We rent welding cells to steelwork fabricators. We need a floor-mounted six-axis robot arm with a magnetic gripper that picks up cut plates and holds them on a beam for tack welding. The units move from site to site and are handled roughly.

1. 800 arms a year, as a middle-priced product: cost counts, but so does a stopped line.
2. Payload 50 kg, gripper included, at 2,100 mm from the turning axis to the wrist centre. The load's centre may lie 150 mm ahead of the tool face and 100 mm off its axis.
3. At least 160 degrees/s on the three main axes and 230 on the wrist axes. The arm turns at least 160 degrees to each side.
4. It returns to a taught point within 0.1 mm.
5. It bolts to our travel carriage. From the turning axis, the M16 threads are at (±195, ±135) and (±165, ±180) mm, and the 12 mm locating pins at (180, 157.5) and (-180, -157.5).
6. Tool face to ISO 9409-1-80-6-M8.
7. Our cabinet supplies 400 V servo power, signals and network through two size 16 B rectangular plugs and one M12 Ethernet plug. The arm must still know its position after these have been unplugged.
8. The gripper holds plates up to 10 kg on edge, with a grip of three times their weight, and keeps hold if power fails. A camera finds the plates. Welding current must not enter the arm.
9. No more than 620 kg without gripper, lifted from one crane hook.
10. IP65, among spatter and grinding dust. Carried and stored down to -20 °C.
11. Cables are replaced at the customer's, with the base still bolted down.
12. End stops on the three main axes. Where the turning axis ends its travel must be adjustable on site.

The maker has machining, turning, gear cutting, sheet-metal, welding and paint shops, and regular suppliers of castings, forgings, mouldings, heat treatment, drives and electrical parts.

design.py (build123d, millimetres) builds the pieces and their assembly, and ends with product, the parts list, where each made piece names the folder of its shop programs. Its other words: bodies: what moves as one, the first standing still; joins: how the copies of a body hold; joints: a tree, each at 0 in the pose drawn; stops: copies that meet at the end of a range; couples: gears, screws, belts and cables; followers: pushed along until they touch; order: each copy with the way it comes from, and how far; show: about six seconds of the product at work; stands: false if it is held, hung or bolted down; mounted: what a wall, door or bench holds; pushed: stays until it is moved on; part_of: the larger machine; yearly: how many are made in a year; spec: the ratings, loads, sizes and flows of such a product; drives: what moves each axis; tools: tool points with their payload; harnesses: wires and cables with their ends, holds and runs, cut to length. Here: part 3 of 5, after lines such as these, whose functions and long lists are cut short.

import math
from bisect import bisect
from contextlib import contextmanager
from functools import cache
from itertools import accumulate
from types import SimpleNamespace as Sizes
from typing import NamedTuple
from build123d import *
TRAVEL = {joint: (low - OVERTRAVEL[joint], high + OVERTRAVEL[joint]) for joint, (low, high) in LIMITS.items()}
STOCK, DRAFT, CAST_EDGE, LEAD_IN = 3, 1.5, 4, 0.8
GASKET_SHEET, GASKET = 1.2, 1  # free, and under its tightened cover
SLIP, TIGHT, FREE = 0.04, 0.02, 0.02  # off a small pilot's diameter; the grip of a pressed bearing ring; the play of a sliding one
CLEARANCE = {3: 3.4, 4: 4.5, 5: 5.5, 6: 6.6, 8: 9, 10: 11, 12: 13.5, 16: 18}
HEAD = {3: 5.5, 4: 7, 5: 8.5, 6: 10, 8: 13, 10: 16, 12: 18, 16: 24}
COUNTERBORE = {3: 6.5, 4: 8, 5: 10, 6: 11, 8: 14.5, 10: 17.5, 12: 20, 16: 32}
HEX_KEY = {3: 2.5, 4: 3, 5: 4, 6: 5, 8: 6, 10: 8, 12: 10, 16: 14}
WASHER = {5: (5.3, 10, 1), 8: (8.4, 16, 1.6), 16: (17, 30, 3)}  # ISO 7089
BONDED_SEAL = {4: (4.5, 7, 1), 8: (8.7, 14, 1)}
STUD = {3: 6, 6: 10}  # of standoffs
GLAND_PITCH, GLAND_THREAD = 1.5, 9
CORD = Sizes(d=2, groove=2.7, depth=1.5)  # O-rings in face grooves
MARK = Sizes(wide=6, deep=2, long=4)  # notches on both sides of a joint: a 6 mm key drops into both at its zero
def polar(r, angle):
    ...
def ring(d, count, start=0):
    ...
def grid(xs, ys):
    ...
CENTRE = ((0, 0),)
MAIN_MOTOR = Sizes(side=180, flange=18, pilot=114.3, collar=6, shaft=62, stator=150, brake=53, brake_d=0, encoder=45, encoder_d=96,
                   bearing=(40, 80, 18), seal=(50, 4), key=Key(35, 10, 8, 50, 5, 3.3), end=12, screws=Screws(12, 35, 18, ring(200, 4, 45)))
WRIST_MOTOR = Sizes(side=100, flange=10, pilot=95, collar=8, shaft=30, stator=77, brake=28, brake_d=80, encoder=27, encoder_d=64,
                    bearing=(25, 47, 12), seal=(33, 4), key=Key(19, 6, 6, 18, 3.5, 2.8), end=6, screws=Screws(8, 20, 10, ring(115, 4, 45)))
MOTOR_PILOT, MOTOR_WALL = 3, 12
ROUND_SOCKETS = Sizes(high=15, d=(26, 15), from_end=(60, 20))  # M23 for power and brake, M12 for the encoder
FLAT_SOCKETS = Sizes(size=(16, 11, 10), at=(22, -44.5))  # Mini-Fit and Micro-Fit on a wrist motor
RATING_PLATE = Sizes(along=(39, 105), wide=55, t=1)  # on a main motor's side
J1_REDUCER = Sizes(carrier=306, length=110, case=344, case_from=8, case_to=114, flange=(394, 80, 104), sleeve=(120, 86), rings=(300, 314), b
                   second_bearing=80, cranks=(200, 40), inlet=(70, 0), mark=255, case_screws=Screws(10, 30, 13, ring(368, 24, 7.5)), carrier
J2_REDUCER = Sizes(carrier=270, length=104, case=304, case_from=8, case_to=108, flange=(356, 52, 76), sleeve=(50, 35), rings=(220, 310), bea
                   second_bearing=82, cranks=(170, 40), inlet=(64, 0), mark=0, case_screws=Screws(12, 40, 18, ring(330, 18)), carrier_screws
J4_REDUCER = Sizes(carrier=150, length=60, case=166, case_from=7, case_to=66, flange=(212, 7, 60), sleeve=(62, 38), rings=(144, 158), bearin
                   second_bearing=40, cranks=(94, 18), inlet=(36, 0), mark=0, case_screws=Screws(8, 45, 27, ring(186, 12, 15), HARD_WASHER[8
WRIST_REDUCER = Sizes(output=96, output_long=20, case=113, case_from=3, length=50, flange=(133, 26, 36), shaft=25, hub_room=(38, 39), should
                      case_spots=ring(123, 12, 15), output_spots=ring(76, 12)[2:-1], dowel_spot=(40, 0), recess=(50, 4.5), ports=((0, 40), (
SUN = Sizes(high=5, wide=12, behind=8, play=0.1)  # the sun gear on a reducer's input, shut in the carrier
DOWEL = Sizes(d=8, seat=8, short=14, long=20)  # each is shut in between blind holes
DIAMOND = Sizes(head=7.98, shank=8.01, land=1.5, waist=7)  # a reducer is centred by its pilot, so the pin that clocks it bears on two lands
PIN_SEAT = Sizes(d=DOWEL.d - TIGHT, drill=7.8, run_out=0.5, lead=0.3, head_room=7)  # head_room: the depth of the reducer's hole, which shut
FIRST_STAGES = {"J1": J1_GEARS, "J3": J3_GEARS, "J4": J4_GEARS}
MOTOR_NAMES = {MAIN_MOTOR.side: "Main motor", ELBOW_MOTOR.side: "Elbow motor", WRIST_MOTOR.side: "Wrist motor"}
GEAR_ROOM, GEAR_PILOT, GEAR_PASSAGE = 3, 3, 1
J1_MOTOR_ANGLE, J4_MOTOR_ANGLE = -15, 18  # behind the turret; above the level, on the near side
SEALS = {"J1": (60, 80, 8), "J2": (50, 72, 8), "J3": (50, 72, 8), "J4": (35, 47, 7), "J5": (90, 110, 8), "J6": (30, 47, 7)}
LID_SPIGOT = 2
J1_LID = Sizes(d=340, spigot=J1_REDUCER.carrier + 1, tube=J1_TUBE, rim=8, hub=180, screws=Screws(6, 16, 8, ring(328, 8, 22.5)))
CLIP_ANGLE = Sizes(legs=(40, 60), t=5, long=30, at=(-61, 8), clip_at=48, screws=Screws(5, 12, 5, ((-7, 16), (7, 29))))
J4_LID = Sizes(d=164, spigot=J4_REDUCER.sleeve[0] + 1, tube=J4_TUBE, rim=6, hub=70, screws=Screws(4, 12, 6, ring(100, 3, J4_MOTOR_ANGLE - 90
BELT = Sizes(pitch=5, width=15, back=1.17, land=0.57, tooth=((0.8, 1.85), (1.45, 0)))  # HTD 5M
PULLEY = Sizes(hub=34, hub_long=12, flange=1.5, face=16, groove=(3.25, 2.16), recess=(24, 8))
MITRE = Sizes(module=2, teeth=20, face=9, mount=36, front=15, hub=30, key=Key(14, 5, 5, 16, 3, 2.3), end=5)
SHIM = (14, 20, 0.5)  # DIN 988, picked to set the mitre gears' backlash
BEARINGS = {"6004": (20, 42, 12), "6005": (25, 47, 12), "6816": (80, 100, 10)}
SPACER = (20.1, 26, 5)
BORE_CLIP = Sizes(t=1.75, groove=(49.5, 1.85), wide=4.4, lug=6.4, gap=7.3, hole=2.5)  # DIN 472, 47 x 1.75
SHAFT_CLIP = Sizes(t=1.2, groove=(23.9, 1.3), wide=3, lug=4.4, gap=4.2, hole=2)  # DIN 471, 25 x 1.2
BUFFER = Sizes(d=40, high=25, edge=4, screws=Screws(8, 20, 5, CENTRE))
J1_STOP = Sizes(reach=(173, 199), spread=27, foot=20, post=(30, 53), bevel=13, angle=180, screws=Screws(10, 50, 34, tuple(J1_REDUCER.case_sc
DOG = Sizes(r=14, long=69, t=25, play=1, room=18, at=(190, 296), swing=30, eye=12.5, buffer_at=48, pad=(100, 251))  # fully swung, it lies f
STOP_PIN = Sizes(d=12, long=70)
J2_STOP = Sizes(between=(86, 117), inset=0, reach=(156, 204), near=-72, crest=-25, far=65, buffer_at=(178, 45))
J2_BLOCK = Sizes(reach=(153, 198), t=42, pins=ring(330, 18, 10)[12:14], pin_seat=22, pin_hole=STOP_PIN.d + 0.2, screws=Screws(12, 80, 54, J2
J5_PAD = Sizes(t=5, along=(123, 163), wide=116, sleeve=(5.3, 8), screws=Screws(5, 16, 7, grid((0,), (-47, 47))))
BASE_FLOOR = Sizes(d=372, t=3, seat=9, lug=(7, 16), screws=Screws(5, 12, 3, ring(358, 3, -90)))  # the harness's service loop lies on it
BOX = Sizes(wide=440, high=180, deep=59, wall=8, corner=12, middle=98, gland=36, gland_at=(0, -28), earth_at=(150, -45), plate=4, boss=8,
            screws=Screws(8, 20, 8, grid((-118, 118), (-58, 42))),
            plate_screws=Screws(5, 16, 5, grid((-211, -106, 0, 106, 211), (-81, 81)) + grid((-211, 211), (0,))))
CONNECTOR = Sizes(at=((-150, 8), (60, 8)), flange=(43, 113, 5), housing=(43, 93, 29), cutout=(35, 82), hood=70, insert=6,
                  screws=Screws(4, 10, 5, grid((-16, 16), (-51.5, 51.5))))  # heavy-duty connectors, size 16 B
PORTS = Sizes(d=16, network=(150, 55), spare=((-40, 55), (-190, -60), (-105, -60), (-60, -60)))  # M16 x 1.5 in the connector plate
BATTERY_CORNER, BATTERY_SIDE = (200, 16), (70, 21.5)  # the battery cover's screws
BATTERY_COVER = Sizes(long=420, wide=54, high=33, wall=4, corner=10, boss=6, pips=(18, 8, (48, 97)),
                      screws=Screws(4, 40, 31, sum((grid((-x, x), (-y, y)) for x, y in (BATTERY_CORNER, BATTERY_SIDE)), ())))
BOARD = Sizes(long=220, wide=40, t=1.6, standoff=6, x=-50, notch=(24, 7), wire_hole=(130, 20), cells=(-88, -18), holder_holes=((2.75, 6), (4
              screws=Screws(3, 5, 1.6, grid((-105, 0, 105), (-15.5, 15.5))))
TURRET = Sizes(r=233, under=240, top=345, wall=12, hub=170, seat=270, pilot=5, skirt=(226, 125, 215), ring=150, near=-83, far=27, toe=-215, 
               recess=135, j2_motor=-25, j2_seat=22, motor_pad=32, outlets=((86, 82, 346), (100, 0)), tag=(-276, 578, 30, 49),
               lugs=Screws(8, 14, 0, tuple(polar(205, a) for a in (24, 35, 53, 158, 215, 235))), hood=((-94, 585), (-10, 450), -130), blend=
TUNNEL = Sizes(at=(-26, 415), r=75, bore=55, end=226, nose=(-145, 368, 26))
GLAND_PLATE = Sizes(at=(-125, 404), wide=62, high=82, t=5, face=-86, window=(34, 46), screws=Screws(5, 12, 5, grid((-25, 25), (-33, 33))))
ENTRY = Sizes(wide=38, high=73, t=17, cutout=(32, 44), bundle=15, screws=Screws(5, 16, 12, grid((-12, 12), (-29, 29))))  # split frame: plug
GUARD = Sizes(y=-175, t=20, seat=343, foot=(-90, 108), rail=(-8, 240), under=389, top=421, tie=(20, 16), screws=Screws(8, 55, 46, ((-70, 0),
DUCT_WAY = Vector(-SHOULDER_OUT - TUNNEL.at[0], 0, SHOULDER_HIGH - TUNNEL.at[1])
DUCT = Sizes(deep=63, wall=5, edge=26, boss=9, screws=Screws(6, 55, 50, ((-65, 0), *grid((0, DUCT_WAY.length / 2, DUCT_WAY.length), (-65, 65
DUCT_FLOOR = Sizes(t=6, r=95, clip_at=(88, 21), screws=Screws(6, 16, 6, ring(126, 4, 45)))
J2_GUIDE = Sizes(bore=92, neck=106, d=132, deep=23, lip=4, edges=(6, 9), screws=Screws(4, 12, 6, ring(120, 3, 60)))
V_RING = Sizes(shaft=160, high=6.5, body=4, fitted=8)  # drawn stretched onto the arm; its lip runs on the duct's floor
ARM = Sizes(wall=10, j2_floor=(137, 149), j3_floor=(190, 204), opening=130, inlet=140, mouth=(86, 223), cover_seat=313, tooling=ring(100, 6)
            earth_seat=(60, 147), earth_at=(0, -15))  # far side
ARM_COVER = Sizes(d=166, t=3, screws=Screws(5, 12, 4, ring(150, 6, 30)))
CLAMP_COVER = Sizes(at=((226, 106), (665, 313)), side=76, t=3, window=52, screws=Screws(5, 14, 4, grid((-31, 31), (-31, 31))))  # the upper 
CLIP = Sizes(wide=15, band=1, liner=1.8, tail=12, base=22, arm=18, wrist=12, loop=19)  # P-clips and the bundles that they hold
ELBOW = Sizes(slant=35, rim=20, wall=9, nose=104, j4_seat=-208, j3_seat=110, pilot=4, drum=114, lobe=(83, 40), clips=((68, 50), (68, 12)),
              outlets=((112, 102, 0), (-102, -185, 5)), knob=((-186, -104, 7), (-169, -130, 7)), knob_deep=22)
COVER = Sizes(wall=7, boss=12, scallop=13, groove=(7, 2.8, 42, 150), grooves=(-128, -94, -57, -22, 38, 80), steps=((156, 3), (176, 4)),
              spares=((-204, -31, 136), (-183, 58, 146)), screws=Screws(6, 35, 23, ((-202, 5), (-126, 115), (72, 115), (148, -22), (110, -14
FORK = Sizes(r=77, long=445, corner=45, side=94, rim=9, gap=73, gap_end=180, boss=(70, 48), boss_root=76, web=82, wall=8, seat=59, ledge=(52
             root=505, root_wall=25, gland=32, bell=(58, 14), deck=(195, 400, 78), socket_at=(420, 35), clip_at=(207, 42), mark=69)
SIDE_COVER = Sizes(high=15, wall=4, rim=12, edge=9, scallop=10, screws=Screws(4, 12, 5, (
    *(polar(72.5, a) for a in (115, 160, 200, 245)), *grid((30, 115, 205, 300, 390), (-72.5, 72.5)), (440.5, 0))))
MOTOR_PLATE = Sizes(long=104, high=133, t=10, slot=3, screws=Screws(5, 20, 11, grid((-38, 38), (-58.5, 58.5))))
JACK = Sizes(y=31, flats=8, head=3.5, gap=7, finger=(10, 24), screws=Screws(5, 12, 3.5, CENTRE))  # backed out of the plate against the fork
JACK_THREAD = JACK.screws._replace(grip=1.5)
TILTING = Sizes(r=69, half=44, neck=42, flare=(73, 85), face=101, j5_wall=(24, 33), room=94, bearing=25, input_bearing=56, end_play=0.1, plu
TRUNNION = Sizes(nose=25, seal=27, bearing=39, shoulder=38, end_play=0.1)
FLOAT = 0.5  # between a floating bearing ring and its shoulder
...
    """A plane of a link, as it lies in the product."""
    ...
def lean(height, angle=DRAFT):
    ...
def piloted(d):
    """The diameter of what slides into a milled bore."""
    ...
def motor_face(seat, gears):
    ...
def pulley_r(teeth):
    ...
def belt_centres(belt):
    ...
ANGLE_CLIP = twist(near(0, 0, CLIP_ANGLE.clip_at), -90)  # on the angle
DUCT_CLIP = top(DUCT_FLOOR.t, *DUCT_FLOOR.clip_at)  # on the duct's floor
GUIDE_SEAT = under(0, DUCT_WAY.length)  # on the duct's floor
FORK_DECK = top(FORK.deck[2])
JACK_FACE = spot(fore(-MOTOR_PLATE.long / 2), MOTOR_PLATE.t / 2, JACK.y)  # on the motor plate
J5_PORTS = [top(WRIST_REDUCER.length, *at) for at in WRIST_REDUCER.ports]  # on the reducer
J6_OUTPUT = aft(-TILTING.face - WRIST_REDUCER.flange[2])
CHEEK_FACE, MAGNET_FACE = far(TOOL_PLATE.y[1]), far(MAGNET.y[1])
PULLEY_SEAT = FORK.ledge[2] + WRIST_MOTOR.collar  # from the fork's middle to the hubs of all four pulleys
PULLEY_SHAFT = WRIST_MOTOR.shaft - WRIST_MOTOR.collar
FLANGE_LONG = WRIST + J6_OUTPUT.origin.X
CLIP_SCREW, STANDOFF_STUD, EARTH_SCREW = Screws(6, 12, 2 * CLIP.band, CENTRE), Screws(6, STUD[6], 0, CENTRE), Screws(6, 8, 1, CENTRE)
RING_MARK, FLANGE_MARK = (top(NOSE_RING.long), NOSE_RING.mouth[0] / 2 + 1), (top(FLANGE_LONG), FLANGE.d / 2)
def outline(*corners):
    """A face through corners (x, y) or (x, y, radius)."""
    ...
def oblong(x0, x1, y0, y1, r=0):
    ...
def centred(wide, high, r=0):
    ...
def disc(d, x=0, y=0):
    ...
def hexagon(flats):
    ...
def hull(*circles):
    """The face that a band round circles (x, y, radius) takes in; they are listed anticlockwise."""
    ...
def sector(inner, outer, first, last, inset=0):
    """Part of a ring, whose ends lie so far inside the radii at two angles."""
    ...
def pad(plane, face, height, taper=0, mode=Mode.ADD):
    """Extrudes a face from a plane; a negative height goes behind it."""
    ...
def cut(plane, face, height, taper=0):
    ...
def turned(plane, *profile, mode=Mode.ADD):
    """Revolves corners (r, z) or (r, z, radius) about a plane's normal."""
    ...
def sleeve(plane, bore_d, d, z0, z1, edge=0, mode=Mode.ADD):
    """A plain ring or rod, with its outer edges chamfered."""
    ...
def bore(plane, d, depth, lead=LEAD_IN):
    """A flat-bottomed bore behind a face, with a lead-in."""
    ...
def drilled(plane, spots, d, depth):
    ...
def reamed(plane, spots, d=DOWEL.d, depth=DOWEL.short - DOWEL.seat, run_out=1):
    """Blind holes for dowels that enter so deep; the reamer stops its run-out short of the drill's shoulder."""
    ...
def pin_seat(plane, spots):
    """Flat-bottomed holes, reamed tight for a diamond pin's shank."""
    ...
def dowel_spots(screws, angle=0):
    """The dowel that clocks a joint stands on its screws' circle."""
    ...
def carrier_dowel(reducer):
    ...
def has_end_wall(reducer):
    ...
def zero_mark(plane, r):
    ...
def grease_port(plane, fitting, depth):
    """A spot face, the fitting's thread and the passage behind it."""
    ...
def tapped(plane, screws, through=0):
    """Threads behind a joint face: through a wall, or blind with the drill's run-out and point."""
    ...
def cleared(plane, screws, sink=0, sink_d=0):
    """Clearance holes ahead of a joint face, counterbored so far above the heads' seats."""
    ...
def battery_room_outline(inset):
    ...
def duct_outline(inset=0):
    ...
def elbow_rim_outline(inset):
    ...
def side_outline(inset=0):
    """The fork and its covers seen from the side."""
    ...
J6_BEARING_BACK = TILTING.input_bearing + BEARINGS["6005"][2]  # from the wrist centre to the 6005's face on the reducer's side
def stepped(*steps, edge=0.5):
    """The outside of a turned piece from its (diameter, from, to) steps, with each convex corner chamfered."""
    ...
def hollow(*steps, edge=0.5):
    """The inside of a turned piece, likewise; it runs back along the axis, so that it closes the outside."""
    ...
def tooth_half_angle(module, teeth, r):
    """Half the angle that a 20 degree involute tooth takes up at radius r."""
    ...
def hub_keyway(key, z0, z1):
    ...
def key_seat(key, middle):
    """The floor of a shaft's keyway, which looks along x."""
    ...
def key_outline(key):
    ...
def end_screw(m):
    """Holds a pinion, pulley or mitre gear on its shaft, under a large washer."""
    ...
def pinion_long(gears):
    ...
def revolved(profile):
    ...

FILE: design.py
def trunnion_profile():
    t, (nose, _, nose_long), (_, outer, wide) = TRUNNION, BEARINGS["6816"], BEARINGS["6004"]
    end, web, seat = FORK.seat + J5_CASE_SCREWS.grip, t.bearing + wide, outer + FREE
    return (stepped((nose - FREE, t.nose, t.nose + nose_long + FLOAT), (SEALS["J5"][0], t.nose + nose_long + FLOAT, FORK.boss[1] + 1),
                    (piloted(WRIST_REDUCER.case), FORK.boss[1] + 1, FORK.seat), (WRIST_REDUCER.flange[0], FORK.seat, end), edge=LEAD_IN)
            + hollow((SEALS["J6"][1], t.nose, t.seal + SEALS["J6"][2]), (seat, t.seal + SEALS["J6"][2], web + t.end_play),
                     (t.shoulder, web + t.end_play, web + SPACER[2]), (seat, web + SPACER[2], end)))


def make_trunnion():
    with BuildPart() as trunnion:
        turned(Plane.XY, *trunnion_profile())
        cleared(top(FORK.seat), J5_CASE_SCREWS)
    return trunnion.part


CROSS_SHAFT_ENDS, MITRE_SHOULDER = (MITRE.front + 1, PULLEY_SEAT + PULLEY_SHAFT), MITRE.mount + SHIM[2]
MITRE_KEY_SEAT = key_seat(MITRE.key, (CROSS_SHAFT_ENDS[0] + MITRE.mount) / 2)
PULLEY_KEY_SEAT = key_seat(WRIST_MOTOR.key, PULLEY_SEAT + PULLEY_SHAFT / 2)


def cross_shaft_profile():
    first, last = CROSS_SHAFT_ENDS
    return [(0, first), *stepped((MITRE.key.shaft - SLIP / 2, first, MITRE_SHOULDER), (SPACER[1], MITRE_SHOULDER, TRUNNION.bearing),
                                 (BEARINGS["6004"][0] + TIGHT / 2, TRUNNION.bearing, PULLEY_SEAT - 1), (WRIST_MOTOR.key.shaft - SLIP / 2, PULLEY_SEAT - 1, last), edge=LEAD_IN), (0, last)]


def make_cross_shaft():
    with BuildPart() as shaft:
        turned(Plane.XY, *cross_shaft_profile())
        tapped(under(CROSS_SHAFT_ENDS[0]), end_screw(MITRE.end))
        tapped(top(CROSS_SHAFT_ENDS[1]), end_screw(WRIST_MOTOR.end))
        for seat, key in ((MITRE_KEY_SEAT, MITRE.key), (PULLEY_KEY_SEAT, WRIST_MOTOR.key)):
            cut(seat, key_outline(key), key.in_shaft)
    return shaft.part


FLANGE_PROFILE = [(0, -FLANGE.spigot), *stepped((WRIST_REDUCER.recess[0] - SLIP / 2, -FLANGE.spigot, 0), (FLANGE.d, 0, FLANGE_LONG), edge=1),
                  (FLANGE.recess[0] / 2 + 0.5, FLANGE_LONG), (FLANGE.recess[0] / 2, FLANGE_LONG - 0.5),
                  (FLANGE.recess[0] / 2, FLANGE_LONG - FLANGE.recess[1]), (0, FLANGE_LONG - FLANGE.recess[1])]


def make_tool_flange():
    with BuildPart() as flange:
        turned(Plane.XY, *FLANGE_PROFILE)
        cleared(Plane.XY, FLANGE.screws, sink=FLANGE_LONG - FLANGE.screws.grip)
        tapped(top(FLANGE_LONG), FLANGE.tool_screws)
        reamed(top(FLANGE_LONG), (WRIST_REDUCER.dowel_spot,), depth=DOWEL.long - DOWEL.seat)
        pin_seat(under(0), (WRIST_REDUCER.dowel_spot,))
        zero_mark(*FLANGE_MARK)
    return flange.part


# ---------------------------------------------------------------- end stops
def on_flange(reducer):
    """A stop block stands on its reducer's flange; z counts from the flange's seat."""
    return top(reducer.flange[2] - reducer.flange[1])


def j1_block_outline():
    return sector(*J1_STOP.reach, -J1_STOP.spread, J1_STOP.spread)


def beside_post():
    (inner, outer), half = J1_STOP.reach, J1_STOP.post[0] / 2
    return [oblong(inner - 30, outer + 12, *sorted((way * half, way * outer / 2))) for way in (1, -1)]


def make_j1_stop_block():
    sole, high = on_flange(J1_REDUCER), J1_STOP.post[1]
    with BuildPart() as block:
        pad(sole, j1_block_outline(), high)
        for side in beside_post():
            cut(sole.offset(J1_STOP.foot), side, high)
        for way in (1, -1):
            half, crown = way * J1_STOP.post[0] / 2, sole.origin.Z + high
            cut(aft(0), outline((crown - J1_STOP.bevel, half), (crown, half), (crown, half - way * lean(J1_STOP.bevel, DOG.swing))), 2 * J1_STOP.reach[1])
        cleared(Plane.XY, J1_STOP.screws, sink=J1_STOP.screws.m)
    return block.part


def make_j1_stop_dog():
    with BuildPart() as dog:
        pad(Plane.XY, hull((0, 0, DOG.r), (0, -DOG.long, DOG.r)), DOG.t)
        drilled(top(DOG.t), CENTRE, DOG.eye, DOG.t)
    return dog.part


def j2_block_outline():
    """Each end lies flat on a buffer at the end of the travel."""
    (rear, front), (backward, forward) = J2_STOP.between, TRAVEL["J2"]
    proud = BUFFER.high - lean(J2_STOP.buffer_at[1] - BUFFER.d / 2 + BUFFER.edge)
    return sector(*J2_BLOCK.reach, front - backward, rear + 360 - forward, proud)


J2_PIN_IN_BLOCK = STOP_PIN.long - J2_BLOCK.pin_seat - on_flange(J2_REDUCER).origin.Z


def make_j2_stop_block():
    sole = on_flange(J2_REDUCER)
    with BuildPart() as block:
        pad(sole, j2_block_outline(), J2_BLOCK.t)
        cleared(Plane.XY, J2_BLOCK.screws, sink=J2_BLOCK.screws.m)
        reamed(back(sole), [(x, -y) for x, y in J2_BLOCK.pins], J2_BLOCK.pin_hole, J2_PIN_IN_BLOCK)
    return block.part


def make_j5_stop_pad():
    p = J5_PAD
    with BuildPart() as piece:
        pad(Plane.XY, centred(p.along[1] - p.along[0], p.wide, 4), p.t)
        drilled(top(p.t), p.screws.spots, p.sleeve[1], p.t)
    return piece.part


# ---------------------------------------------------------------- plates and gaskets
def make_connector_plate():
    with BuildPart() as plate:
        pad(Plane.XY, centred(BOX.wide, BOX.high, BOX.corner), BOX.plate)
        cleared(Plane.XY, BOX.plate_screws)
        drilled(top(BOX.plate), (PORTS.network, *PORTS.spare), PORTS.d, BOX.plate)
        for x, y in CONNECTOR.at:
            cut(top(0, x, y), centred(*CONNECTOR.cutout, 2), BOX.plate)
            tapped(top(BOX.plate, x, y), CONNECTOR.screws, through=BOX.plate)
    return plate.part


def gasket(outside, inside, screws, boss):
    with BuildPart() as piece:
        pad(Plane.XY, outside - (inside - [disc(2 * boss, x, y) for x, y in screws.spots]), GASKET_SHEET)
        cleared(Plane.XY, screws)
    return piece.part


def make_plate_gasket():
    return gasket(centred(BOX.wide - 1, BOX.high - 1, BOX.corner), centred(BOX.wide - 2 * BOX.wall, BOX.high - 2 * BOX.wall, 4), BOX.plate_screws, BOX.boss - 1)


def make_side_gasket():
    """The rim is narrow, so its screw holes are notches in the edge."""
    screws, outside = SIDE_COVER.screws, side_outline()
    r, ends = CLEARANCE[screws.m] / 2, [side_outline(-screws.m).outer_wire().closest_points((x, y, 0))[0] for x, y in screws.spots]
    with BuildPart() as piece:
        pad(Plane.XY, outside - (side_outline(FORK.rim) - [disc(3 * screws.m, x, y) for x, y in screws.spots]), GASKET_SHEET)
        for at, end in zip(screws.spots, ends):
            cut(Plane.XY, hull((*at, r), (end.X, end.Y, r)), GASKET_SHEET)
    return piece.part


def make_battery_gasket():
    c = BATTERY_COVER
    return gasket(centred(c.long, c.wide, c.corner), battery_room_outline(0), c.screws, c.screws.m)


def make_arm_gasket():
    return gasket(disc(ARM_COVER.d), disc(ARM.opening), ARM_COVER.screws, ARM_COVER.screws.m)


def make_elbow_gasket():
    return gasket(elbow_rim_outline(0.5), elbow_rim_outline(ELBOW.wall), COVER.screws, COVER.boss)


def make_clamp_gasket():
    c = CLAMP_COVER
    return gasket(centred(c.side, c.side, 7), centred(c.window, c.window, 10), c.screws, c.screws.m)


def make_duct_gasket():
    return gasket(duct_outline(), duct_outline(DUCT.wall + 1), DUCT.screws, DUCT.boss)


def make_duct_floor():
    ends, t = ((0, 0), (DUCT_WAY.length, 0)), DUCT_FLOOR.t
    with BuildPart() as floor:
        pad(Plane.XY, hull(*((*end, TUNNEL.r) for end in ends)) + disc(2 * DUCT_FLOOR.r, *ends[1]), t)
        drilled(top(t), CENTRE, 2 * TUNNEL.bore, t)
        drilled(GUIDE_SEAT, CENTRE, J2_GUIDE.neck + 0.5, t)
        tapped(GUIDE_SEAT, J2_GUIDE.screws, through=t)
        cleared(Plane.XY, DUCT_FLOOR.screws)
        tapped(top(t), DUCT.screws, through=t)
        tapped(DUCT_CLIP, CLIP_SCREW, through=t)
    return floor.part


def make_base_floor():
    with BuildPart() as floor:
        pad(Plane.XY, disc(BASE_FLOOR.d), BASE_FLOOR.t)
        cleared(Plane.XY, BASE_FLOOR.screws)
    return floor.part


def make_clip_angle():
    a, (foot, leg) = CLIP_ANGLE, CLIP_ANGLE.legs
    with BuildPart() as angle:
        pad(Plane.YZ.offset(-a.long / 2), outline((0, 0), (foot, 0), (foot, a.t), (a.t, a.t), (a.t, leg), (0, leg)), a.long)
        cleared(Plane.XY, a.screws)
        tapped(ANGLE_CLIP, CLIP_SCREW, through=a.t)
    return angle.part


def make_arm_cover():
    with BuildPart() as cover:
        pad(Plane.XY, disc(ARM_COVER.d), ARM_COVER.t)
        cleared(Plane.XY, ARM_COVER.screws)
    return cover.part


def make_clamp_cover():
    with BuildPart() as cover:
        pad(Plane.XY, centred(CLAMP_COVER.side, CLAMP_COVER.side, 7), CLAMP_COVER.t)
        cleared(Plane.XY, CLAMP_COVER.screws)
    return cover.part


def make_gland_plate():
    g = GLAND_PLATE
    with BuildPart() as plate:
        pad(Plane.XY, centred(g.wide, g.high, 6), g.t)
        cleared(Plane.XY, g.screws)
        cut(Plane.XY, centred(*ENTRY.cutout, 10), g.t)
        tapped(top(g.t), ENTRY.screws, through=g.t)
    return plate.part


def belt_slot_outline():
    """The motor plate slides on these to tighten its belt."""
    r = CLEARANCE[MOTOR_PLATE.screws.m] / 2 + 0.25
    return hull((-MOTOR_PLATE.slot, 0, r), (MOTOR_PLATE.slot, 0, r))


def make_motor_plate():
    p = MOTOR_PLATE
    with BuildPart() as plate:
        pad(Plane.XY, centred(p.long, p.high, 7), p.t)
        drilled(top(p.t), CENTRE, WRIST_MOTOR.pilot + 0.3, p.t)
        tapped(top(p.t), WRIST_MOTOR.screws, through=p.t)
        tapped(JACK_FACE, JACK_THREAD)
        for x, y in p.screws.spots:
            cut(top(0, x, y), belt_slot_outline(), p.t)
    return plate.part


GUARD_SOLE = Plane((0, 0, GUARD.t / 2), (1, 0, 0), (0, 1, 0))


def guard_outline():
    (foot0, foot1), (rail0, rail1), low, high = GUARD.foot, GUARD.rail, GUARD.under - GUARD.seat, GUARD.top - GUARD.seat
    edge = outline((foot0, 0), (foot1, 0), (foot1, low, 10), (rail1, low, 14), (rail1, high, 14), (rail0, high, 12), (rail0, low, 6), (foot0, low, 6))
    return edge - disc(GUARD.tie[1], GUARD.tie[0], high - GUARD.t)  # for a cable tie


def make_motor_guard():
    with BuildPart() as guard:
        pad(Plane.XY, guard_outline(), GUARD.t)
        cleared(GUARD_SOLE, GUARD.screws, sink=GUARD.top - GUARD.under)
    return guard.part


def tool_plate_outline():
    return oblong(*TOOL_PLATE.x, *TOOL_PLATE.y, TOOL_PLATE.corner)


def tool_slot_outline():
    return hull(*((*at, TOOL_PLATE.slot_r) for at in TOOL_PLATE.slot))


TOOL_DOWEL_AT = (-WRIST_REDUCER.dowel_spot[0], 0)


def make_tool_plate():
    p = TOOL_PLATE
    with BuildPart() as plate:
        pad(Plane.XY, tool_plate_outline(), -p.t)
        sleeve(Plane.XY, 0, FLANGE.recess[0] - SLIP, -2, p.spigot, LEAD_IN)
        cleared(under(0), FLANGE.tool_screws, sink=p.t - FLANGE.tool_screws.grip)
        cleared(top(-p.t), CAMERA.screws)
        drilled(Plane.XY, (TOOL_DOWEL_AT,), DOWEL.d, DOWEL.seat)
        cut(Plane.XY, tool_slot_outline(), -p.t)
        tapped(CHEEK_FACE, CHEEK.screws)
    return plate.part


def make_tool_cheek():
    with BuildPart() as cheek:
        pad(Plane.XY, outline(*CHEEK.corners), CHEEK.t)
        cleared(Plane.XY, CHEEK.screws)
        tapped(top(CHEEK.t), CHEEK_THREADS, through=CHEEK.t)
        tapped(top(CHEEK.t), CHEEK_SPARE, through=CHEEK.t)
        drilled(top(CHEEK.t), MAGNET.screws.spots, INSULATOR.bush[1], CHEEK.t)
    return cheek.part


def insulator_outline():
    return oblong(*MAGNET.x, -MAGNET.z[1], -MAGNET.z[0] - INSULATOR.short, 4)


def make_insulator():
    with BuildPart() as insulator:
        pad(Plane.XY, insulator_outline(), INSULATOR.t)
        cleared(Plane.XY, MAGNET.screws)
    return insulator.part


def board_corners():
    """Each long edge is notched round a boss of the cover."""
    x, y, (long, deep), at = BOARD.long / 2, BOARD.wide / 2, BOARD.notch, -BATTERY_SIDE[0] - BOARD.x
    edge = [(x, y), (at + long / 2, y), (at + long / 2 - 3, y - deep), (at - long / 2 + 3, y - deep), (at - long / 2, y), (-x, y)]
    return edge + [(u, -v) for u, v in edge[::-1]]


def make_battery_board():
    with BuildPart() as board:
        pad(Plane.XY, outline(*board_corners()), BOARD.t)
        drilled(top(BOARD.t), BOARD.screws.spots, 3.2, BOARD.t)
        for x in BOARD.cells:
            drilled(top(BOARD.t, x), BOARD.holder_holes, 2.6, BOARD.t)
    return board.part


# ---------------------------------------------------------------- bought: servo motors (the flange lies on z = 0, the shaft points down)
def motor_outline(m):
    """The square frame, with its corners scooped for the flange screws."""
    inner = abs(m.screws.spots[0][0]) - HEAD[m.screws.m] / 2 - 2
    return centred(m.side, m.side) - [oblong(inner, m.side, inner, m.side, HEAD[m.screws.m] / 2).rotate(Axis.Z, 90 * k) for k in range(4)]


def motor_sockets(m):
    """The mouths of the power socket and the encoder socket."""
    if m.brake_d:
        return [top(m.stator + FLAT_SOCKETS.size[2], way * FLAT_SOCKETS.at[0], FLAT_SOCKETS.at[1]) for way in (1, -1)]
    return [near(-m.side / 2 - ROUND_SOCKETS.high, 0, m.stator - behind) for behind in ROUND_SOCKETS.from_end]


def motor_bearings(m):
    return 2, m.stator - m.bearing[2] - 1


def motor_seal_seat(m):
    """The shaft seal lies flush in the pilot. Its lip faces the gear room, and keeps the grease from the bearing and the brake."""
    return under(m.seal[1] - MOTOR_PILOT)


def winding_room(m):
    return m.side - 2 * MOTOR_WALL + 4, m.bearing[2] + 5, m.stator - m.bearing[2] - 4


def make_motor_frame(m):
    with BuildPart() as frame:
        pad(Plane.XY, centred(m.side, m.side, m.side / 12), m.flange)
        pad(Plane.XY, motor_outline(m), m.stator)
        sleeve(Plane.XY, 0, piloted(m.pilot), -MOTOR_PILOT, 1, 0.5)
        cleared(Plane.XY, m.screws)
        if m is MAIN_MOTOR:
            pad(fore(-m.side / 2), oblong(*RATING_PLATE.along, -RATING_PLATE.wide / 2, RATING_PLATE.wide / 2, 3), RATING_PLATE.t)
        sleeve(Plane.XY, 0, *winding_room(m), mode=Mode.SUBTRACT)
        sleeve(Plane.XY, 0, m.bearing[1], motor_bearings(m)[0], m.stator - 1, mode=Mode.SUBTRACT)
        sleeve(Plane.XY, 0, m.bearing[0] + 1, -MOTOR_PILOT, m.stator, mode=Mode.SUBTRACT)
        cut(motor_seal_seat(m), disc(m.seal[0]), m.seal[1])
        for mouth, d in zip(motor_sockets(m), ROUND_SOCKETS.d):
            if m.brake_d:
                pad(mouth, centred(*FLAT_SOCKETS.size[:2]), -FLAT_SOCKETS.size[2])
            else:
                pad(mouth, disc(d), -ROUND_SOCKETS.high)
                pad(mouth.offset(-ROUND_SOCKETS.high), centred(d + 6, d + 6, 3), 3)
    return frame.part


def make_motor_seal(m):
    return make_lip_seal(m.bearing[0] - SLIP, *m.seal)


def make_motor_stator(m):
    d, z0, z1 = winding_room(m)
    with BuildPart() as stator:
        sleeve(Plane.XY, 0.6 * d, d, z0 + 9, z1 - 9)  # laminations
        sleeve(Plane.XY, 0.66 * d, 0.92 * d, z0 + 1, z1 - 1, 2)  # winding heads
    return stator.part


def motor_key_seat(m):
    return key_seat(m.key, -(m.shaft + m.collar) / 2)


def make_motor_rotor(m):
    d, z0, z1 = winding_room(m)
    with BuildPart() as rotor:
        turned(Plane.XY, (0, -m.shaft), *stepped((m.key.shaft - SLIP / 2, -m.shaft, -m.collar), (m.bearing[0] - SLIP, -m.collar, z0 + 9), (0.6 * d - 1.5, z0 + 9, z1 - 9),
                                                 (m.bearing[0] - SLIP, z1 - 9, m.stator + 6), (0.7 * d, m.stator + 6, m.stator + 10),  # brake disc
                                                 (m.key.shaft / 2, m.stator + 10, m.stator + m.brake + 12)), (0, m.stator + m.brake + 12))
        cut(motor_key_seat(m), key_outline(m.key), m.key.in_shaft)
        tapped(under(-m.shaft), end_screw(m.end))
    return rotor.part


def make_motor_brake(m):
    with BuildPart() as brake:
        pad(top(m.stator), disc(m.brake_d) if m.brake_d else motor_outline(m), m.brake)
        cut(top(m.stator), disc(0.7 * winding_room(m)[0] + 2), 10.3)
        cut(top(m.stator), disc(m.key.shaft / 2 + 2), m.brake)
    return brake.part


def make_motor_encoder(m):
    foot = m.stator + m.brake
    with BuildPart() as encoder:
        turned(top(foot), (0, 0), (m.encoder_d / 2, 0), (m.encoder_d / 2 - 2, m.encoder, 6), (0, m.encoder))
        cut(top(foot), disc(m.key.shaft / 2 + 1), 13)
    return encoder.part


# ---------------------------------------------------------------- bought: reducers (their discs, cranks and pins are left undrawn)
def ring_groove(plane, d):
    sleeve(plane, d - CORD.groove, d + CORD.groove, -CORD.depth, 0, mode=Mode.SUBTRACT)


def bolted_through(r):
    """The carriers of J1 and J4 are bolted from their far side, and a lid closes the case."""
    return r in (J1_REDUCER, J4_REDUCER)


def case_seal_face(r):
    return top(r.case_to if bolted_through(r) else r.flange[2])


def main_bearings(r):
    return r.case_from + 9, r.second_bearing


def grease_inlet(r):
    """Grease enters between the main bearings, passes the cranks and the gear room, and leaves by a plug in the housing."""
    z, angle = r.inlet
    return on(twist(top(z), angle), near(2 - (r.flange[0] if z > r.flange[1] else r.case) / 2))

def make_reducer_case(r):
    with BuildPart() as case:
        sleeve(Plane.XY, r.carrier + 1, piloted(r.case), r.case_from, r.case_to, LEAD_IN)
        sleeve(Plane.XY, r.carrier + 1, *r.flange, 1)
        sleeve(Plane.XY, 0, r.carrier + 2 * r.bearing[0], r.case_from, r.case_from + 7, mode=Mode.SUBTRACT)
        for z in main_bearings(r):
            sleeve(Plane.XY, 0, r.carrier + 2 * r.bearing[0], z, z + r.bearing[1], mode=Mode.SUBTRACT)
        ring_groove(case_seal_face(r), r.rings[1])
        if has_end_wall(r):  # these cases are the output; their end wall steadies the input
            sleeve(Plane.XY, r.sleeve[0] + 1 if bolted_through(r) else 0, r.carrier + 2, r.length + 0.5, r.case_to)
        if r is J4_REDUCER:
            drilled(twist(top(r.case_to), J4_MOTOR_ANGLE - 90), r.carrier_screws.spots, COUNTERBORE[r.carrier_screws.m], r.case_to - r.length)
            tapped(top(r.flange[2]), r.case_screws)
            tapped(top(r.case_to), J4_LID.screws, through=r.case_to - r.length)
        else:
            cleared(under(r.flange[2]), r.case_screws, sink=r.flange[2] - r.flange[1] - r.case_screws.grip)
        if r is J1_REDUCER:
            tapped(top(r.case_to), J1_LID.screws)
        if r is J2_REDUCER:
            drilled(top(r.flange[2]), [(x, -y) for x, y in J2_BLOCK.pins], J2_BLOCK.pin_hole, r.flange[2] - r.flange[1])
        else:
            drilled(top(r.flange[2]), dowel_spots(r.case_screws), DOWEL.d, DOWEL.seat)
        grease_port(grease_inlet(r), NIPPLE, (r.flange[0] - r.carrier) / 2)
        z, d = (r.flange[1], r.flange[0]) if bolted_through(r) else (r.case_from, r.case + 2 * MARK.long)
        zero_mark(back(twist(top(z), r.mark)), d / 2)
    return case.part


def sun_gear(r, play=0, mode=Mode.ADD):
    end = r.length - SUN.behind
    sleeve(Plane.XY, r.sleeve[0] - 2, r.sleeve[0] + 2 * (SUN.high + play), end - SUN.wide - play, end + play, mode=mode)


def make_reducer_carrier(r):
    with BuildPart() as carrier:
        sleeve(Plane.XY, r.sleeve[0] + 1, piloted(r.carrier), 0, r.length, LEAD_IN)
        sun_gear(r, SUN.play, Mode.SUBTRACT)
        ring_groove(under(0), r.rings[0])
        pin_hole = PIN_SEAT.head_room if has_end_wall(r) else DOWEL.seat
        drilled(top(pin_hole), carrier_dowel(r), DOWEL.d, pin_hole)
        (circle, crank), discs = r.cranks, top(r.inlet[0])
        drilled(top(r.length), ring(circle, 3), crank, r.length)
        sleeve(discs, r.carrier - 6, r.carrier, -3.5, 3.5, mode=Mode.SUBTRACT)  # the discs' room is drawn as a groove and three passages
        for angle in (0, 120, 240):
            cut(on(twist(discs, angle), aft(circle / 2)), disc(NIPPLE.d), (r.carrier - circle) / 2)
        if bolted_through(r):
            cleared(Plane.XY, r.carrier_screws, sink=r.length - r.carrier_screws.grip)
        else:
            tapped(under(0), r.carrier_screws)
    return carrier.part


def make_main_bearing(r):
    with BuildPart() as bearing:
        sleeve(Plane.XY, piloted(r.carrier) + 2 * SLIP, r.carrier + 2 * r.bearing[0], 0, r.bearing[1], 0.5)
    return bearing.part


def make_reducer_seal(r):
    return make_lip_seal(piloted(r.carrier), r.carrier + 2 * r.bearing[0], 7)


def make_reducer_sleeve(gears):
    r, end = gears.reducer, gears.gear + GEAR_PILOT
    with BuildPart() as piece:
        sleeve(Plane.XY, r.sleeve[1], r.sleeve[0] - SLIP, -end, r.case_to - LID_SPIGOT - 0.5 if r is J4_REDUCER else r.length - 2, 0.5)
        sun_gear(r)
        tapped(under(-end), gears.screws)
    return piece.part


def make_j2_input():
    start, key = TURRET.j2_motor - TURRET.j2_seat + MAIN_MOTOR.collar + 1, MAIN_MOTOR.key
    with BuildPart() as piece:
        sleeve(Plane.XY, 0, J2_REDUCER.sleeve[0], start, J2_REDUCER.length, 1)
        sun_gear(J2_REDUCER)
        bore(under(start), key.shaft, MAIN_MOTOR.shaft)
        hub_keyway(key, start, start + MAIN_MOTOR.shaft)
    return piece.part


def make_wrist_reducer_case(axis):
    r = WRIST_REDUCER
    with BuildPart() as case:
        turned(Plane.XY, *stepped((piloted(r.case), r.case_from, r.flange[1]), r.flange, (piloted(r.case), r.flange[2], r.length)),
               *hollow((r.output + 0.6, r.case_from, r.output_long + 0.3), (r.shoulder + 1, r.output_long + 0.3, r.hub_room[1]), (*r.hub_room, r.length), edge=0))
        cleared(top(r.flange[1]), J5_CASE_SCREWS)
        if axis == "J5":  # J6 shares the grease of the mitre gears
            for port, fitting in zip(J5_PORTS, (NIPPLE, PLUG)):
                grease_port(port, fitting, r.length - r.output_long)
    return case.part


def make_wrist_reducer_output(axis):
    r = WRIST_REDUCER
    with BuildPart() as output:
        sleeve(Plane.XY, 0, r.output - SLIP, 0, r.output_long, 0.5)
        bore(under(0), *r.recess, lead=0.5)
        tapped(under(0), OUTPUT_SCREWS[axis])
        drilled(under(0), (r.dowel_spot,), DOWEL.d, PIN_SEAT.head_room if axis == "J6" else DOWEL.seat)
    return output.part


def make_j5_input():
    """Along z from the fork's middle."""
    start, end = TILTING.j5_wall[1] + WRIST_REDUCER.output_long + 0.5, PULLEY_SEAT + PULLEY_SHAFT
    with BuildPart() as shaft:
        turned(Plane.XY, (0, start), *stepped((WRIST_REDUCER.shoulder, start, PULLEY_SEAT), (WRIST_MOTOR.key.shaft - SLIP / 2, PULLEY_SEAT, end)), (0, end))
        cut(PULLEY_KEY_SEAT, key_outline(WRIST_MOTOR.key), WRIST_MOTOR.key.in_shaft)
        tapped(top(end), end_screw(WRIST_MOTOR.end))
    return shaft.part


def make_j6_input():
    """Along z from the wrist centre."""
    start, shoulder, end = CROSS_SHAFT_ENDS[0], J6_BEARING_BACK, -J6_OUTPUT.origin.X - WRIST_REDUCER.output_long - 0.5
    with BuildPart() as shaft:
        turned(Plane.XY, (0, start), *stepped((MITRE.key.shaft - SLIP / 2, start, MITRE_SHOULDER), (WRIST_REDUCER.shaft + TIGHT / 2, MITRE_SHOULDER, shoulder), (WRIST_REDUCER.shoulder, shoulder, end)), (0, end))
        sleeve(top(TILTING.input_bearing - SHAFT_CLIP.t), SHAFT_CLIP.groove[0], WRIST_REDUCER.shoulder, 0, SHAFT_CLIP.groove[1], mode=Mode.SUBTRACT)
        cut(MITRE_KEY_SEAT, key_outline(MITRE.key), MITRE.key.in_shaft)
        tapped(under(start), end_screw(MITRE.end))
    return shaft.part


# ---------------------------------------------------------------- bought: belts, pulleys, mitre gears
@cache
def make_pulley(teeth, outer_flange=True):
    """A motor's pulley has no outer flange, so that the belt slides on."""
    p, r = PULLEY, pulley_r(teeth) - BELT.land
    first, (wide, deep) = p.hub_long + p.flange, p.groove
    long = first + p.face + p.flange
    steps = [(p.hub, 0, p.hub_long), (2 * r + 5, p.hub_long, first), (2 * r, first, first + p.face)] + [(2 * r + 5, first + p.face, long)] * outer_flange
    groove = outline((r + 0.3, wide / 2), (r - deep, wide / 2 - 0.1, 1.4), (r - deep, 0.1 - wide / 2, 1.4), (r + 0.3, -wide / 2))
    with BuildPart() as pulley:
        turned(Plane.XY, *stepped(*steps, edge=0.3), *hollow((WRIST_MOTOR.key.shaft, 0, long - p.recess[1]), (p.recess[0], long - p.recess[1], steps[-1][2]), edge=0.3))
        hub_keyway(WRIST_MOTOR.key, 0, long)
        add([Solid.extrude(twist(top(first), 360 * k / teeth) * groove, (0, 0, p.face)) for k in range(teeth)], mode=Mode.SUBTRACT)
    return pulley.part


def make_belt(belt):
    (r1, r2), apart = map(pulley_r, belt.teeth), belt_centres(belt)
    slope = math.asin((r1 - r2) / apart)
    wrap, run = r1 * (math.pi / 2 + slope), apart * math.cos(slope)

    def point(s, out):
        """So far along the belt from the front of the first pulley, and so far outside the pitch line."""
        s = (s + belt.length / 2) % belt.length - belt.length / 2
        way, s = math.copysign(1, s), abs(s)
        if s > wrap + run:
            turn = slope + (s - wrap - run) / r2
            return apart + (r2 + out) * math.sin(turn), way * (r2 + out) * math.cos(turn)
        turn, straight = min(s, wrap) / r1 - math.pi / 2, max(s - wrap, 0)
        return (r1 + out) * math.sin(turn) + straight * math.cos(slope), way * ((r1 + out) * math.cos(turn) - straight * math.sin(slope))

    tooth = [(-u, depth) for u, depth in BELT.tooth[::-1]] + list(BELT.tooth)
    inside = [point(k * BELT.pitch + u, -BELT.land - depth) for k in range(belt.length // BELT.pitch) for u, depth in tooth]
    with BuildPart() as piece:
        pad(top(-BELT.width / 2), Face(hull((0, 0, r1 + BELT.back), (apart, 0, r2 + BELT.back)).outer_wire(), [Wire.make_polygon(inside)]), BELT.width)
    return piece.part


@cache
def make_mitre_gear():
    """Its cone's apex is the origin. The teeth have the form of a spur gear's, wrapped on the back cone."""
    g, pitch = MITRE, MITRE.module * MITRE.teeth / 2
    cone, virtual = pitch * math.sqrt(2), MITRE.teeth * math.sqrt(2)
    on_back = lambda high: (pitch + high / math.sqrt(2), pitch - high / math.sqrt(2))
    (tip_r, tip_z), (heel_r, heel_z), toe = on_back(g.module), on_back(-2 * g.module), 1 - g.face / cone
    flank = [(on_back(high), 180 / g.teeth - math.sqrt(2) * tooth_half_angle(g.module, virtual, cone + high)) for high in (k * g.module for k in (-1.25, -0.6, 0, 0.6, 1.3))]
    corners = [Vector(*polar(r, 180 / g.teeth + way * half), z) for way in (-1, 1) for (r, z), half in flank[::way]]
    axis = Vector(*polar(1, 180 / g.teeth), 1).normalized()
    gap = Solid.make_loft([Wire.make_polygon([c * (k * cone / c.dot(axis)) for c in corners]) for k in (0.55, 1.1)], ruled=True)
    with BuildPart() as gear:
        turned(Plane.XY, (g.key.shaft / 2, g.front), (toe * (tip_r + tip_z) - g.front, g.front), (toe * tip_r, toe * tip_z), (tip_r, tip_z), (heel_r, heel_z),
               (g.hub / 2, heel_z), (g.hub / 2, g.mount - 1), (g.hub / 2 - 0.5, g.mount), (g.key.shaft / 2 + 0.5, g.mount), (g.key.shaft / 2, g.mount - 0.5))
        hub_keyway(g.key, g.front, g.mount)
        add([gap.rotate(Axis.Z, 360 * k / g.teeth) for k in range(g.teeth)], mode=Mode.SUBTRACT)
    return gear.part


# ---------------------------------------------------------------- bought: standard parts
def make_screw(m, length):
    """ISO 4762."""
    tip = min(0.12 * m, 0.6)
    with BuildPart() as screw:
        turned(Plane.XY, (0, -length), (m / 2 - tip, -length), (m / 2, tip - length), (m / 2, 0), (HEAD[m] / 2, 0), (HEAD[m] / 2, 0.9 * m), (HEAD[m] / 2 - 0.1 * m, m), (0, m))
        cut(top(m), hexagon(HEX_KEY[m]), -0.55 * m)
    return screw.part


def make_jack_screw():
    """ISO 4017."""
    r, length = JACK.screws.m / 2, JACK.screws.length
    with BuildPart() as screw:
        pad(Plane.XY, hexagon(JACK.flats), JACK.head)
        turned(Plane.XY, (0, -length), (r - 0.6, -length), (r, 0.6 - length), (r, 0), (0, 0))
    return screw.part


def make_washer(bore_d, d, t):
    return revolved([(bore_d / 2, 0), (d / 2, 0), (d / 2, t), (bore_d / 2, t)])


def make_key(key):
    with BuildPart() as piece:
        pad(Plane.XY, key_outline(key), key.h)
    return piece.part


def make_dowel(d, length):
    return revolved([(0, 0), *stepped((d, 0, length), edge=d / 10), (0, length)])


def make_diamond_pin(length):
    """Its head is relieved along x."""
    head, land, waist, r = length - DOWEL.seat, DIAMOND.land / 2, DIAMOND.waist / 2, DIAMOND.head / 2
    edge = math.sqrt(r**2 - land**2)
    with BuildPart() as pin:
        turned(Plane.XY, (0, 0), *stepped((DIAMOND.head, 0, head), (DIAMOND.shank, head, length), edge=DOWEL.d / 10), (0, length))
        for way in (1, -1):
            cut(Plane.XY, outline(*((way * x, y) for x, y in ((waist, 0), (land, edge), (land, DOWEL.d), (DOWEL.d, DOWEL.d), (DOWEL.d, -DOWEL.d), (land, -DOWEL.d), (land, -edge)))), head)
    return pin.part


def make_bearing_ring(size, outer):
    """The row of balls goes with the outer ring, and runs in the inner ring's groove."""
    bore_d, d, wide = BEARINGS[size]
    race, play = bore_d + 0.32 * (d - bore_d), 0.1 * outer
    r, first, last = race / 2 + play, 0.35 * wide + play, 0.65 * wide - play
    row = [(r, first), (r - 0.8, first), (r - 0.8, last), (r, last)]
    if outer:
        return revolved([*stepped((d, 0, wide)), (r + 2.2, wide), (r, wide - 2.2), *row[::-1], (r, 2.2), (r + 2.2, 0)])
    return revolved([(r, 0), *row, (r, wide), *hollow((bore_d, 0, wide))])


def make_bore_circlip():
    """As it sits in its groove. It thins toward the lugs."""
    c, r = BORE_CLIP, BORE_CLIP.groove[0] / 2
    reach, across = r - c.lug + c.hole, c.gap / 2 + c.hole
    turn = math.asin(across / reach)
    with BuildPart() as clip:
        with BuildSketch() as flat:
            Circle(r + c.wide)
            with Locations((0, -0.2 * c.wide)):
                Circle(r - 0.8 * c.wide, mode=Mode.SUBTRACT)
            with Locations(Rot(0, 0, math.degrees(turn)) * Pos(-c.gap / 4, -r)):
                Rectangle(2 * c.hole + c.gap / 2, 2 * c.lug)
            mirror(about=Plane.YZ)
            Circle(r, mode=Mode.INTERSECT)
            Rectangle(c.gap, 2 * r, align=(Align.CENTER, Align.MAX), mode=Mode.SUBTRACT)
            fillet(flat.vertices(), 0.2 * c.wide)
            with Locations(*grid((-across, across), (-reach * math.cos(turn),))):
                Circle(c.hole / 2, mode=Mode.SUBTRACT)
        extrude(amount=c.t)
    return clip.part


def make_shaft_circlip():
    """As it sits in its groove. It thins toward the lugs."""
    c, r = SHAFT_CLIP, SHAFT_CLIP.groove[0] / 2
    reach, across = r + c.lug - c.hole, c.gap / 2 + c.hole
    with BuildPart() as clip:
        with BuildSketch() as flat:
            with Locations((0, 0.2 * c.wide)):
                Circle(r + 0.8 * c.wide)
            with Locations(*grid((-across, across), (-0.6 * r,))):
                Rectangle(2 * c.hole, r + c.lug, align=(Align.CENTER, Align.MAX))
            Circle(r + c.lug, mode=Mode.INTERSECT)
            Circle(r, mode=Mode.SUBTRACT)
            Rectangle(c.gap, r + 2 * c.lug, align=(Align.CENTER, Align.MAX), mode=Mode.SUBTRACT)
            fillet(flat.vertices(), 0.15 * c.wide)
            with Locations(*grid((-across, across), (-math.sqrt(reach**2 - across**2),))):
                Circle(c.hole / 2, mode=Mode.SUBTRACT)
        extrude(amount=c.t)
    return clip.part


def make_lip_seal(shaft, d, wide):
    """DIN 3760 A: a case in the bore, and a sprung lip on the shaft."""
    r, room = shaft / 2, (d - shaft) / 2
    shape = [(0.93, 0), (1, 0.1), (1, 0.9), (0.93, 1), (0.72, 1), (0.72, 0.28), (0.35, 0.28), (0.4, 0.9), (0.23, 0.95), (0, 0.72), (0.2, 0.28), (0.22, 0)]
    return revolved([(r + a * room, b * wide) for a, b in shape])


def make_o_ring(bore_d):
    with BuildPart() as piece:
        Torus((bore_d + CORD.d) / 2, CORD.d / 2)
    return piece.part


def make_v_ring():
    r, v = V_RING.shaft / 2, V_RING
    return revolved([(r, 0), (r + v.high, 0), (r + v.high, v.body), (r + 2, v.body), (r + v.high, v.fitted - 0.8), (r + v.high, v.fitted), (r + v.high - 1, v.fitted), (r, v.body + 0.5)])


def make_buffer():
    b, hole, sink = BUFFER, CLEARANCE[BUFFER.screws.m] / 2, COUNTERBORE[BUFFER.screws.m] / 2
    return revolved([(hole, 0), (b.d / 2, 0), (b.d / 2, b.high, b.edge), (sink, b.high), (sink, b.screws.grip), (hole, b.screws.grip)])


def make_grease_nipple():
    n = NIPPLE
    with BuildPart() as nipple:
        turned(Plane.XY, (0, -n.deep), (n.d / 2, -n.deep), (n.d / 2, 3), (2.2, 6), (3.25, 8), (2, n.high), (0, n.high))
        pad(Plane.XY, hexagon(n.flats), 3)
    return nipple.part


def make_grease_plug():
    with BuildPart() as plug:
        turned(Plane.XY, (0, -PLUG.deep), *stepped((PLUG.d, -PLUG.deep, 0), (PLUG.collar[0], 0, PLUG.collar[1])), (0, PLUG.collar[1]))
        cut(top(PLUG.collar[1]), hexagon(6), -7)
    return plug.part


def make_standoff(m, high):
    with BuildPart() as standoff:
        pad(Plane.XY, hexagon(HEAD[m]), high)
        pad(Plane.XY, disc(m), -STUD[m])
        drilled(top(high), CENTRE, m, min(2 * m, 0.75 * high))
    return standoff.part


def clip_loop(bundle):
    """The bundle's axis in a P-clip, whose screw stands at the origin."""
    return near(0, -bundle / 2 - CLIP.tail, bundle / 2 + CLIP.liner + CLIP.band)


def make_p_clip(bundle):
    loop = clip_loop(bundle).offset(-CLIP.wide / 2)
    with BuildPart() as clip:
        pad(loop, disc(2 * loop.origin.Z - 0.1), CLIP.wide)
        pad(Plane.XY, outline((loop.origin.X, -CLIP.wide / 2), (7.5, -CLIP.wide / 2, 6), (7.5, CLIP.wide / 2, 6), (loop.origin.X, CLIP.wide / 2)), 2 * CLIP.band)
        cut(loop, disc(bundle), CLIP.wide)
        cleared(Plane.XY, CLIP_SCREW)
    return clip.part


def make_gland(d):
    flats, high, bundle = GLANDS[d]
    with BuildPart() as gland:
        turned(Plane.XY, (0, -GLAND_THREAD), (d / 2, -GLAND_THREAD), (d / 2, high, 4), (0, high))
        pad(Plane.XY, hexagon(flats), 0.2 * high)
        pad(top(0.4 * high), hexagon(flats), 0.35 * high)
        drilled(top(high), CENTRE, bundle, high + GLAND_THREAD)
    return gland.part


def make_cable_entry():
    with BuildPart() as frame:
        pad(Plane.XY, centred(ENTRY.wide, ENTRY.high, 5), ENTRY.t)
        cleared(Plane.XY, ENTRY.screws, sink=ENTRY.t - ENTRY.screws.grip)
        drilled(top(ENTRY.t), CENTRE, ENTRY.bundle, ENTRY.t)
    return frame.part


def make_blanking_plug():
    with BuildPart() as plug:
        pad(Plane.XY, hexagon(19), 4)
        pad(Plane.XY, disc(PORTS.d), -GLAND_THREAD)
    return plug.part


# ---------------------------------------------------------------- bought: connectors and the tool's units
def make_connector_housing():
    c, (wide, long, high) = CONNECTOR, CONNECTOR.housing
    with BuildPart() as housing:
        pad(Plane.XY, centred(*c.flange[:2], 5), c.flange[2])
        pad(Plane.XY, centred(wide, long, 4), high)
        for way in (1, -1):  # locking levers
            pad(top(high - 12, way * (wide / 2 + 1.5)), centred(3, 0.6 * long, 1), 26)
        cut(Plane.XY, centred(*c.cutout, 2), high)
        cleared(Plane.XY, c.screws)
    return housing.part


def make_connector_insert():
    c = CONNECTOR
    with BuildPart() as insert:
        pad(top(2), centred(*c.cutout, 2), c.housing[2] - 2)
        pad(top(2), centred(c.cutout[0] - 4, c.cutout[1] - 16, 2), -c.insert)
    return insert.part


HOOD_TOP = CONNECTOR.housing[2] + CONNECTOR.hood + 22


def make_connector_hood():
    wide, long, high = CONNECTOR.housing
    with BuildPart() as hood:
        pad(top(high), centred(wide, long, 4), CONNECTOR.hood)
        fillet(hood.edges().group_by(Axis.Z)[-1], 3)
        pad(top(high + CONNECTOR.hood), hexagon(36), 12)
        turned(top(HOOD_TOP), (0, -12), (16, -12), (16, 0, 4), (0, 0))
    return hood.part


SOCKET_HIGH, SOCKET_DEEP = 10, 13
DRIVER_SOCKETS = (top(FORK.deck[2] + DRIVER.high + SOCKET_HIGH, 230, -55), far(DRIVER.y[1] + SOCKET_HIGH, 305, 120))  # in, out
IO_SOCKETS = (far(IO_MODULE.y[1] + SOCKET_HIGH, 480, 130), *(spot(fore(IO_MODULE.x[0] + IO_MODULE.feet[0] - SOCKET_HIGH), 152, y) for y in (-60, -29)))  # in, driver, camera
JUNCTION_SOCKETS = (near(JUNCTION.y[0] - SOCKET_HIGH, -110, -114), spot(fore(JUNCTION.x[0] - SOCKET_HIGH), -110, 60), under(JUNCTION.z[0] - SOCKET_HIGH, 20, 65))
CAMERA_SOCKETS = [spot(fore(CAMERA.x[0] - SOCKET_HIGH), z, -112) for z in (-80, -48)]  # supply, network


def round_sockets(*mouths):
    for mouth in mouths:
        pad(mouth, disc(16), -SOCKET_HIGH - 1)


def make_panel_socket():
    with BuildPart() as socket:
        sleeve(Plane.XY, 0, PORTS.d, -SOCKET_DEEP, SOCKET_HIGH)
        pad(Plane.XY, hexagon(19), 4)
    return socket.part


def make_module(sizes, sockets):
    """A finned box on a foot plate, as it stands on the fork."""
    (x0, x1), foot = sizes.x, sizes.screws.grip
    with BuildPart() as module:
        pad(FORK_DECK, oblong(x0 + sizes.feet[0], x1 - sizes.feet[1], *sizes.y, 6), sizes.high)
        fillet(module.edges().group_by(Axis.Z)[-1], 4)
        pad(FORK_DECK, oblong(x0, x1, *sizes.y, 6), foot)
        for z in range(15, sizes.high - 8, 12):
            cut(FORK_DECK.offset(z), oblong(x0, x1, sizes.y[0], sizes.y[0] + 3), 5)
        cleared(FORK_DECK, sizes.screws)
        round_sockets(*sockets)
    return module.part


def housing_block(sizes, edge):
    (z0, z1), block = sizes.z, oblong(*sizes.x, *sizes.y)
    solid = Solid.extrude(top(z0) * block, (0, 0, z1 - z0))
    add(solid.fillet(edge, solid.edges()))


def make_camera():
    with BuildPart() as camera:
        housing_block(CAMERA, 7)
        tapped(top(CAMERA.z[1]), CAMERA.screws)
        drilled(under(CAMERA.z[0], 0, sum(CAMERA.y) / 2), [(x, 0) for x in CAMERA.lenses], 28, 3)  # lens and projector windows
        round_sockets(*CAMERA_SOCKETS)
    return camera.part


def make_junction_box():
    with BuildPart() as box:
        housing_block(JUNCTION, 4)
        pad(CHEEK_FACE, oblong(*JUNCTION.foot, 6), -JUNCTION.screws.grip)
        drilled(CHEEK_FACE, JUNCTION.screws.spots, CLEARANCE[JUNCTION.screws.m], JUNCTION.screws.grip)
        round_sockets(*JUNCTION_SOCKETS)
    return box.part


def make_magnet():
    (x0, x1), (y0, y1) = MAGNET.x, MAGNET.y
    with BuildPart() as magnet:
        housing_block(MAGNET, 2)
        tapped(MAGNET_FACE, MAGNET_THREADS)
        tapped(near(y0), MAGNET.pole_screws)
        turned(spot(fore(x0), sum(MAGNET.z) / 2, (y0 + y1) / 2), (0, 0), (MAGNET.cap[0] / 2, 0), (MAGNET.cap[0] / 2, MAGNET.cap[1], 6), (0, MAGNET.cap[1]))  # terminal cap
        cut(top(MAGNET.z[0]), oblong(x0 + 8, x1 - 8, y0 + 8, y1 - 8, 8) - oblong(x0 + 18, x1 - 18, y0 + 18, y1 - 18, 4), 1)  # potted coil between the poles
    return magnet.part


def others(screws, taken):
    return screws._replace(spots=tuple(p for p in screws.spots if p not in taken.spots))


# ---------------------------------------------------------------- putting it together
# Screws are of class 12.9, and go in with a thread locker that also seals the threads that run through a wall.
# Joint faces without a gasket or O-ring get liquid gasket, and the gear rooms are packed with grease; neither is drawn
PLACES, BODIES, JOINS, BENCHES, CLIPS = {}, {"base": []}, [], [[]], {}


def xyz(vector):
    return [round(v, 5) for v in vector]


def copy(name, link, plane):
    """Places one more copy of a piece on a link, and gives its name."""
    PLACES.setdefault(name, []).append(plane.location)
    BODIES.setdefault(link, []).append(f"{name}-{len(PLACES[name])}")
    return BODIES[link][-1]


def step(names, way, travel):
    BENCHES[-1].append({"put": names, "from": xyz(way * math.copysign(1, travel)), "travel": abs(travel)})


def put(name, link, plane, travel=150, pressed_in=None):
    """Fits a piece along its plane's normal; a negative travel brings it from behind."""
    step([new := copy(name, link, plane)], plane.z_dir, travel)
    if pressed_in:
        JOINS.append([new, pressed_in, "press"])
    return new


def swing_in(name, link, plane, lift, aside):
    """Brings a piece in from the side, and lowers it along its plane's normal."""
    BENCHES[-1].append({"put": [copy(name, link, plane)], "path": [xyz(plane.z_dir * lift), xyz(aside)]})


def screw_name(screws):
    return f"Screw M{screws.m}x{screws.length}"


def screw_on(link, face, screws, travel=150, washer=False):
    if washer:
        step([copy(f"Washer M{screws.m}", link, spot(face, x, y, screws.grip - WASHER[screws.m][2])) for x, y in screws.spots], face.z_dir, travel)
    if screws.washer:
        step([copy(f"Hard washer M{screws.m}", link, spot(face, x, y, screws.grip)) for x, y in screws.spots], face.z_dir, travel)
    step([copy(screw_name(screws), link, spot(face, x, y, screws.grip + screws.washer)) for x, y in screws.spots], face.z_dir, travel)


def screw_on_sealed(link, face, screws, travel=150):
    step([copy(f"Bonded seal M{screws.m}", link, spot(face, x, y, screws.grip)) for x, y in screws.spots], face.z_dir, travel)
    screw_on(link, face.offset(BONDED_SEAL[screws.m][2]), screws, travel)


def put_o_ring(bore_d, link, face, travel=80):
    """It lies in a groove or step behind the face that squeezes it."""
    put(f"O-ring {bore_d}", link, face.offset(CORD.d / 2 - CORD.depth), travel)


def seal_pilot(d, link, end, travel):
    put_o_ring(int(d) - 2 * CORD.d, link, end, travel)


@contextmanager
def bench(name, plane, travel):
    """What is put inside is built aside, and then comes in as one."""
    BENCHES.append([])
    yield
    steps = BENCHES.pop()
    BENCHES[-1].append({"group": name, "steps": steps})
    step([f"@{name}"], plane.z_dir, travel)


def put_bearing(size, plane, travel, inner_link, outer_link):
    rings = [copy(f"Bearing {size} inner ring", inner_link, plane), copy(f"Bearing {size} outer ring", outer_link, plane)]
    step(rings, plane.z_dir, travel)
    return rings


def put_key(key, link, seat, shrouded=False):
    name = f"Key {key.b}x{key.h}x{key.length}"
    if shrouded:
        swing_in(name, link, seat, key.in_shaft + 1, seat.x_dir * 50)
    else:
        put(name, link, seat, 30)


def close_shaft(m, link, face):
    put(f"End washer M{m}", link, face, 40)
    screw_on(link, face, end_screw(m), 60)


def put_dowel(length, link, face, at, holder, kind="Diamond pin"):
    """It is pressed into the piece that lies ahead of the joint face; a diamond pin's relief looks toward the pilot."""
    put(f"{kind} {DOWEL.d}x{length}", link, twist(spot(face, *at, DOWEL.seat - length), math.degrees(math.atan2(*at[::-1]))), -30, pressed_in=holder)


def put_seated_pin(link, seat, at, holder):
    """It is pressed into the piece that lies behind a reducer's seat."""
    put_dowel(DOWEL.short, link, back(seat), (at[0], -at[1]), holder)


def put_buffer(link, seat, aside=None):
    if aside:
        swing_in("Buffer", link, seat, 15, Vector(aside))
    else:
        put("Buffer", link, seat, 40)
    screw_on(link, seat, BUFFER.screws, 100)


def put_motor(axis, m, link, face, rotor_face):
    kind = MOTOR_NAMES[m.side]
    parts = [copy(f"{kind} {part}", link, face) for part in ("frame", "stator", "brake", "encoder")]
    parts += [copy(f"{kind} bearing", link, face.offset(z)) for z in motor_bearings(m)]
    parts.append(copy(f"{kind} seal", link, on(face, motor_seal_seat(m))))
    step([*parts, rotor := copy(f"{kind} rotor", f"{axis} rotor", rotor_face)], face.z_dir, 100)
    put_key(m.key, f"{axis} rotor", on(rotor_face, motor_key_seat(m)))
    MOTORS[axis] = Sizes(face=face, frame=parts[0], stator=parts[1], rotor=rotor, sockets=[on(face, mouth) for mouth in motor_sockets(m)])


def put_geared_motor(axis, link, seat, face):
    gears = FIRST_STAGES[axis]
    meshed = twist(motor_face(seat, gears), 180 / gears.teeth[0])
    hub = back(meshed, gears.servo.collar)
    seal_pilot(gears.servo.pilot, link, face.offset(-MOTOR_PILOT), 450)
    with bench(f"{axis} motor", face, 450):
        put_motor(axis, gears.servo, link, face, meshed)
        put(f"{axis} pinion", f"{axis} rotor", hub, 80)
        close_shaft(gears.servo.end, f"{axis} rotor", hub.offset(pinion_long(gears)))
    screw_on(link, face, gears.servo.screws, 450)
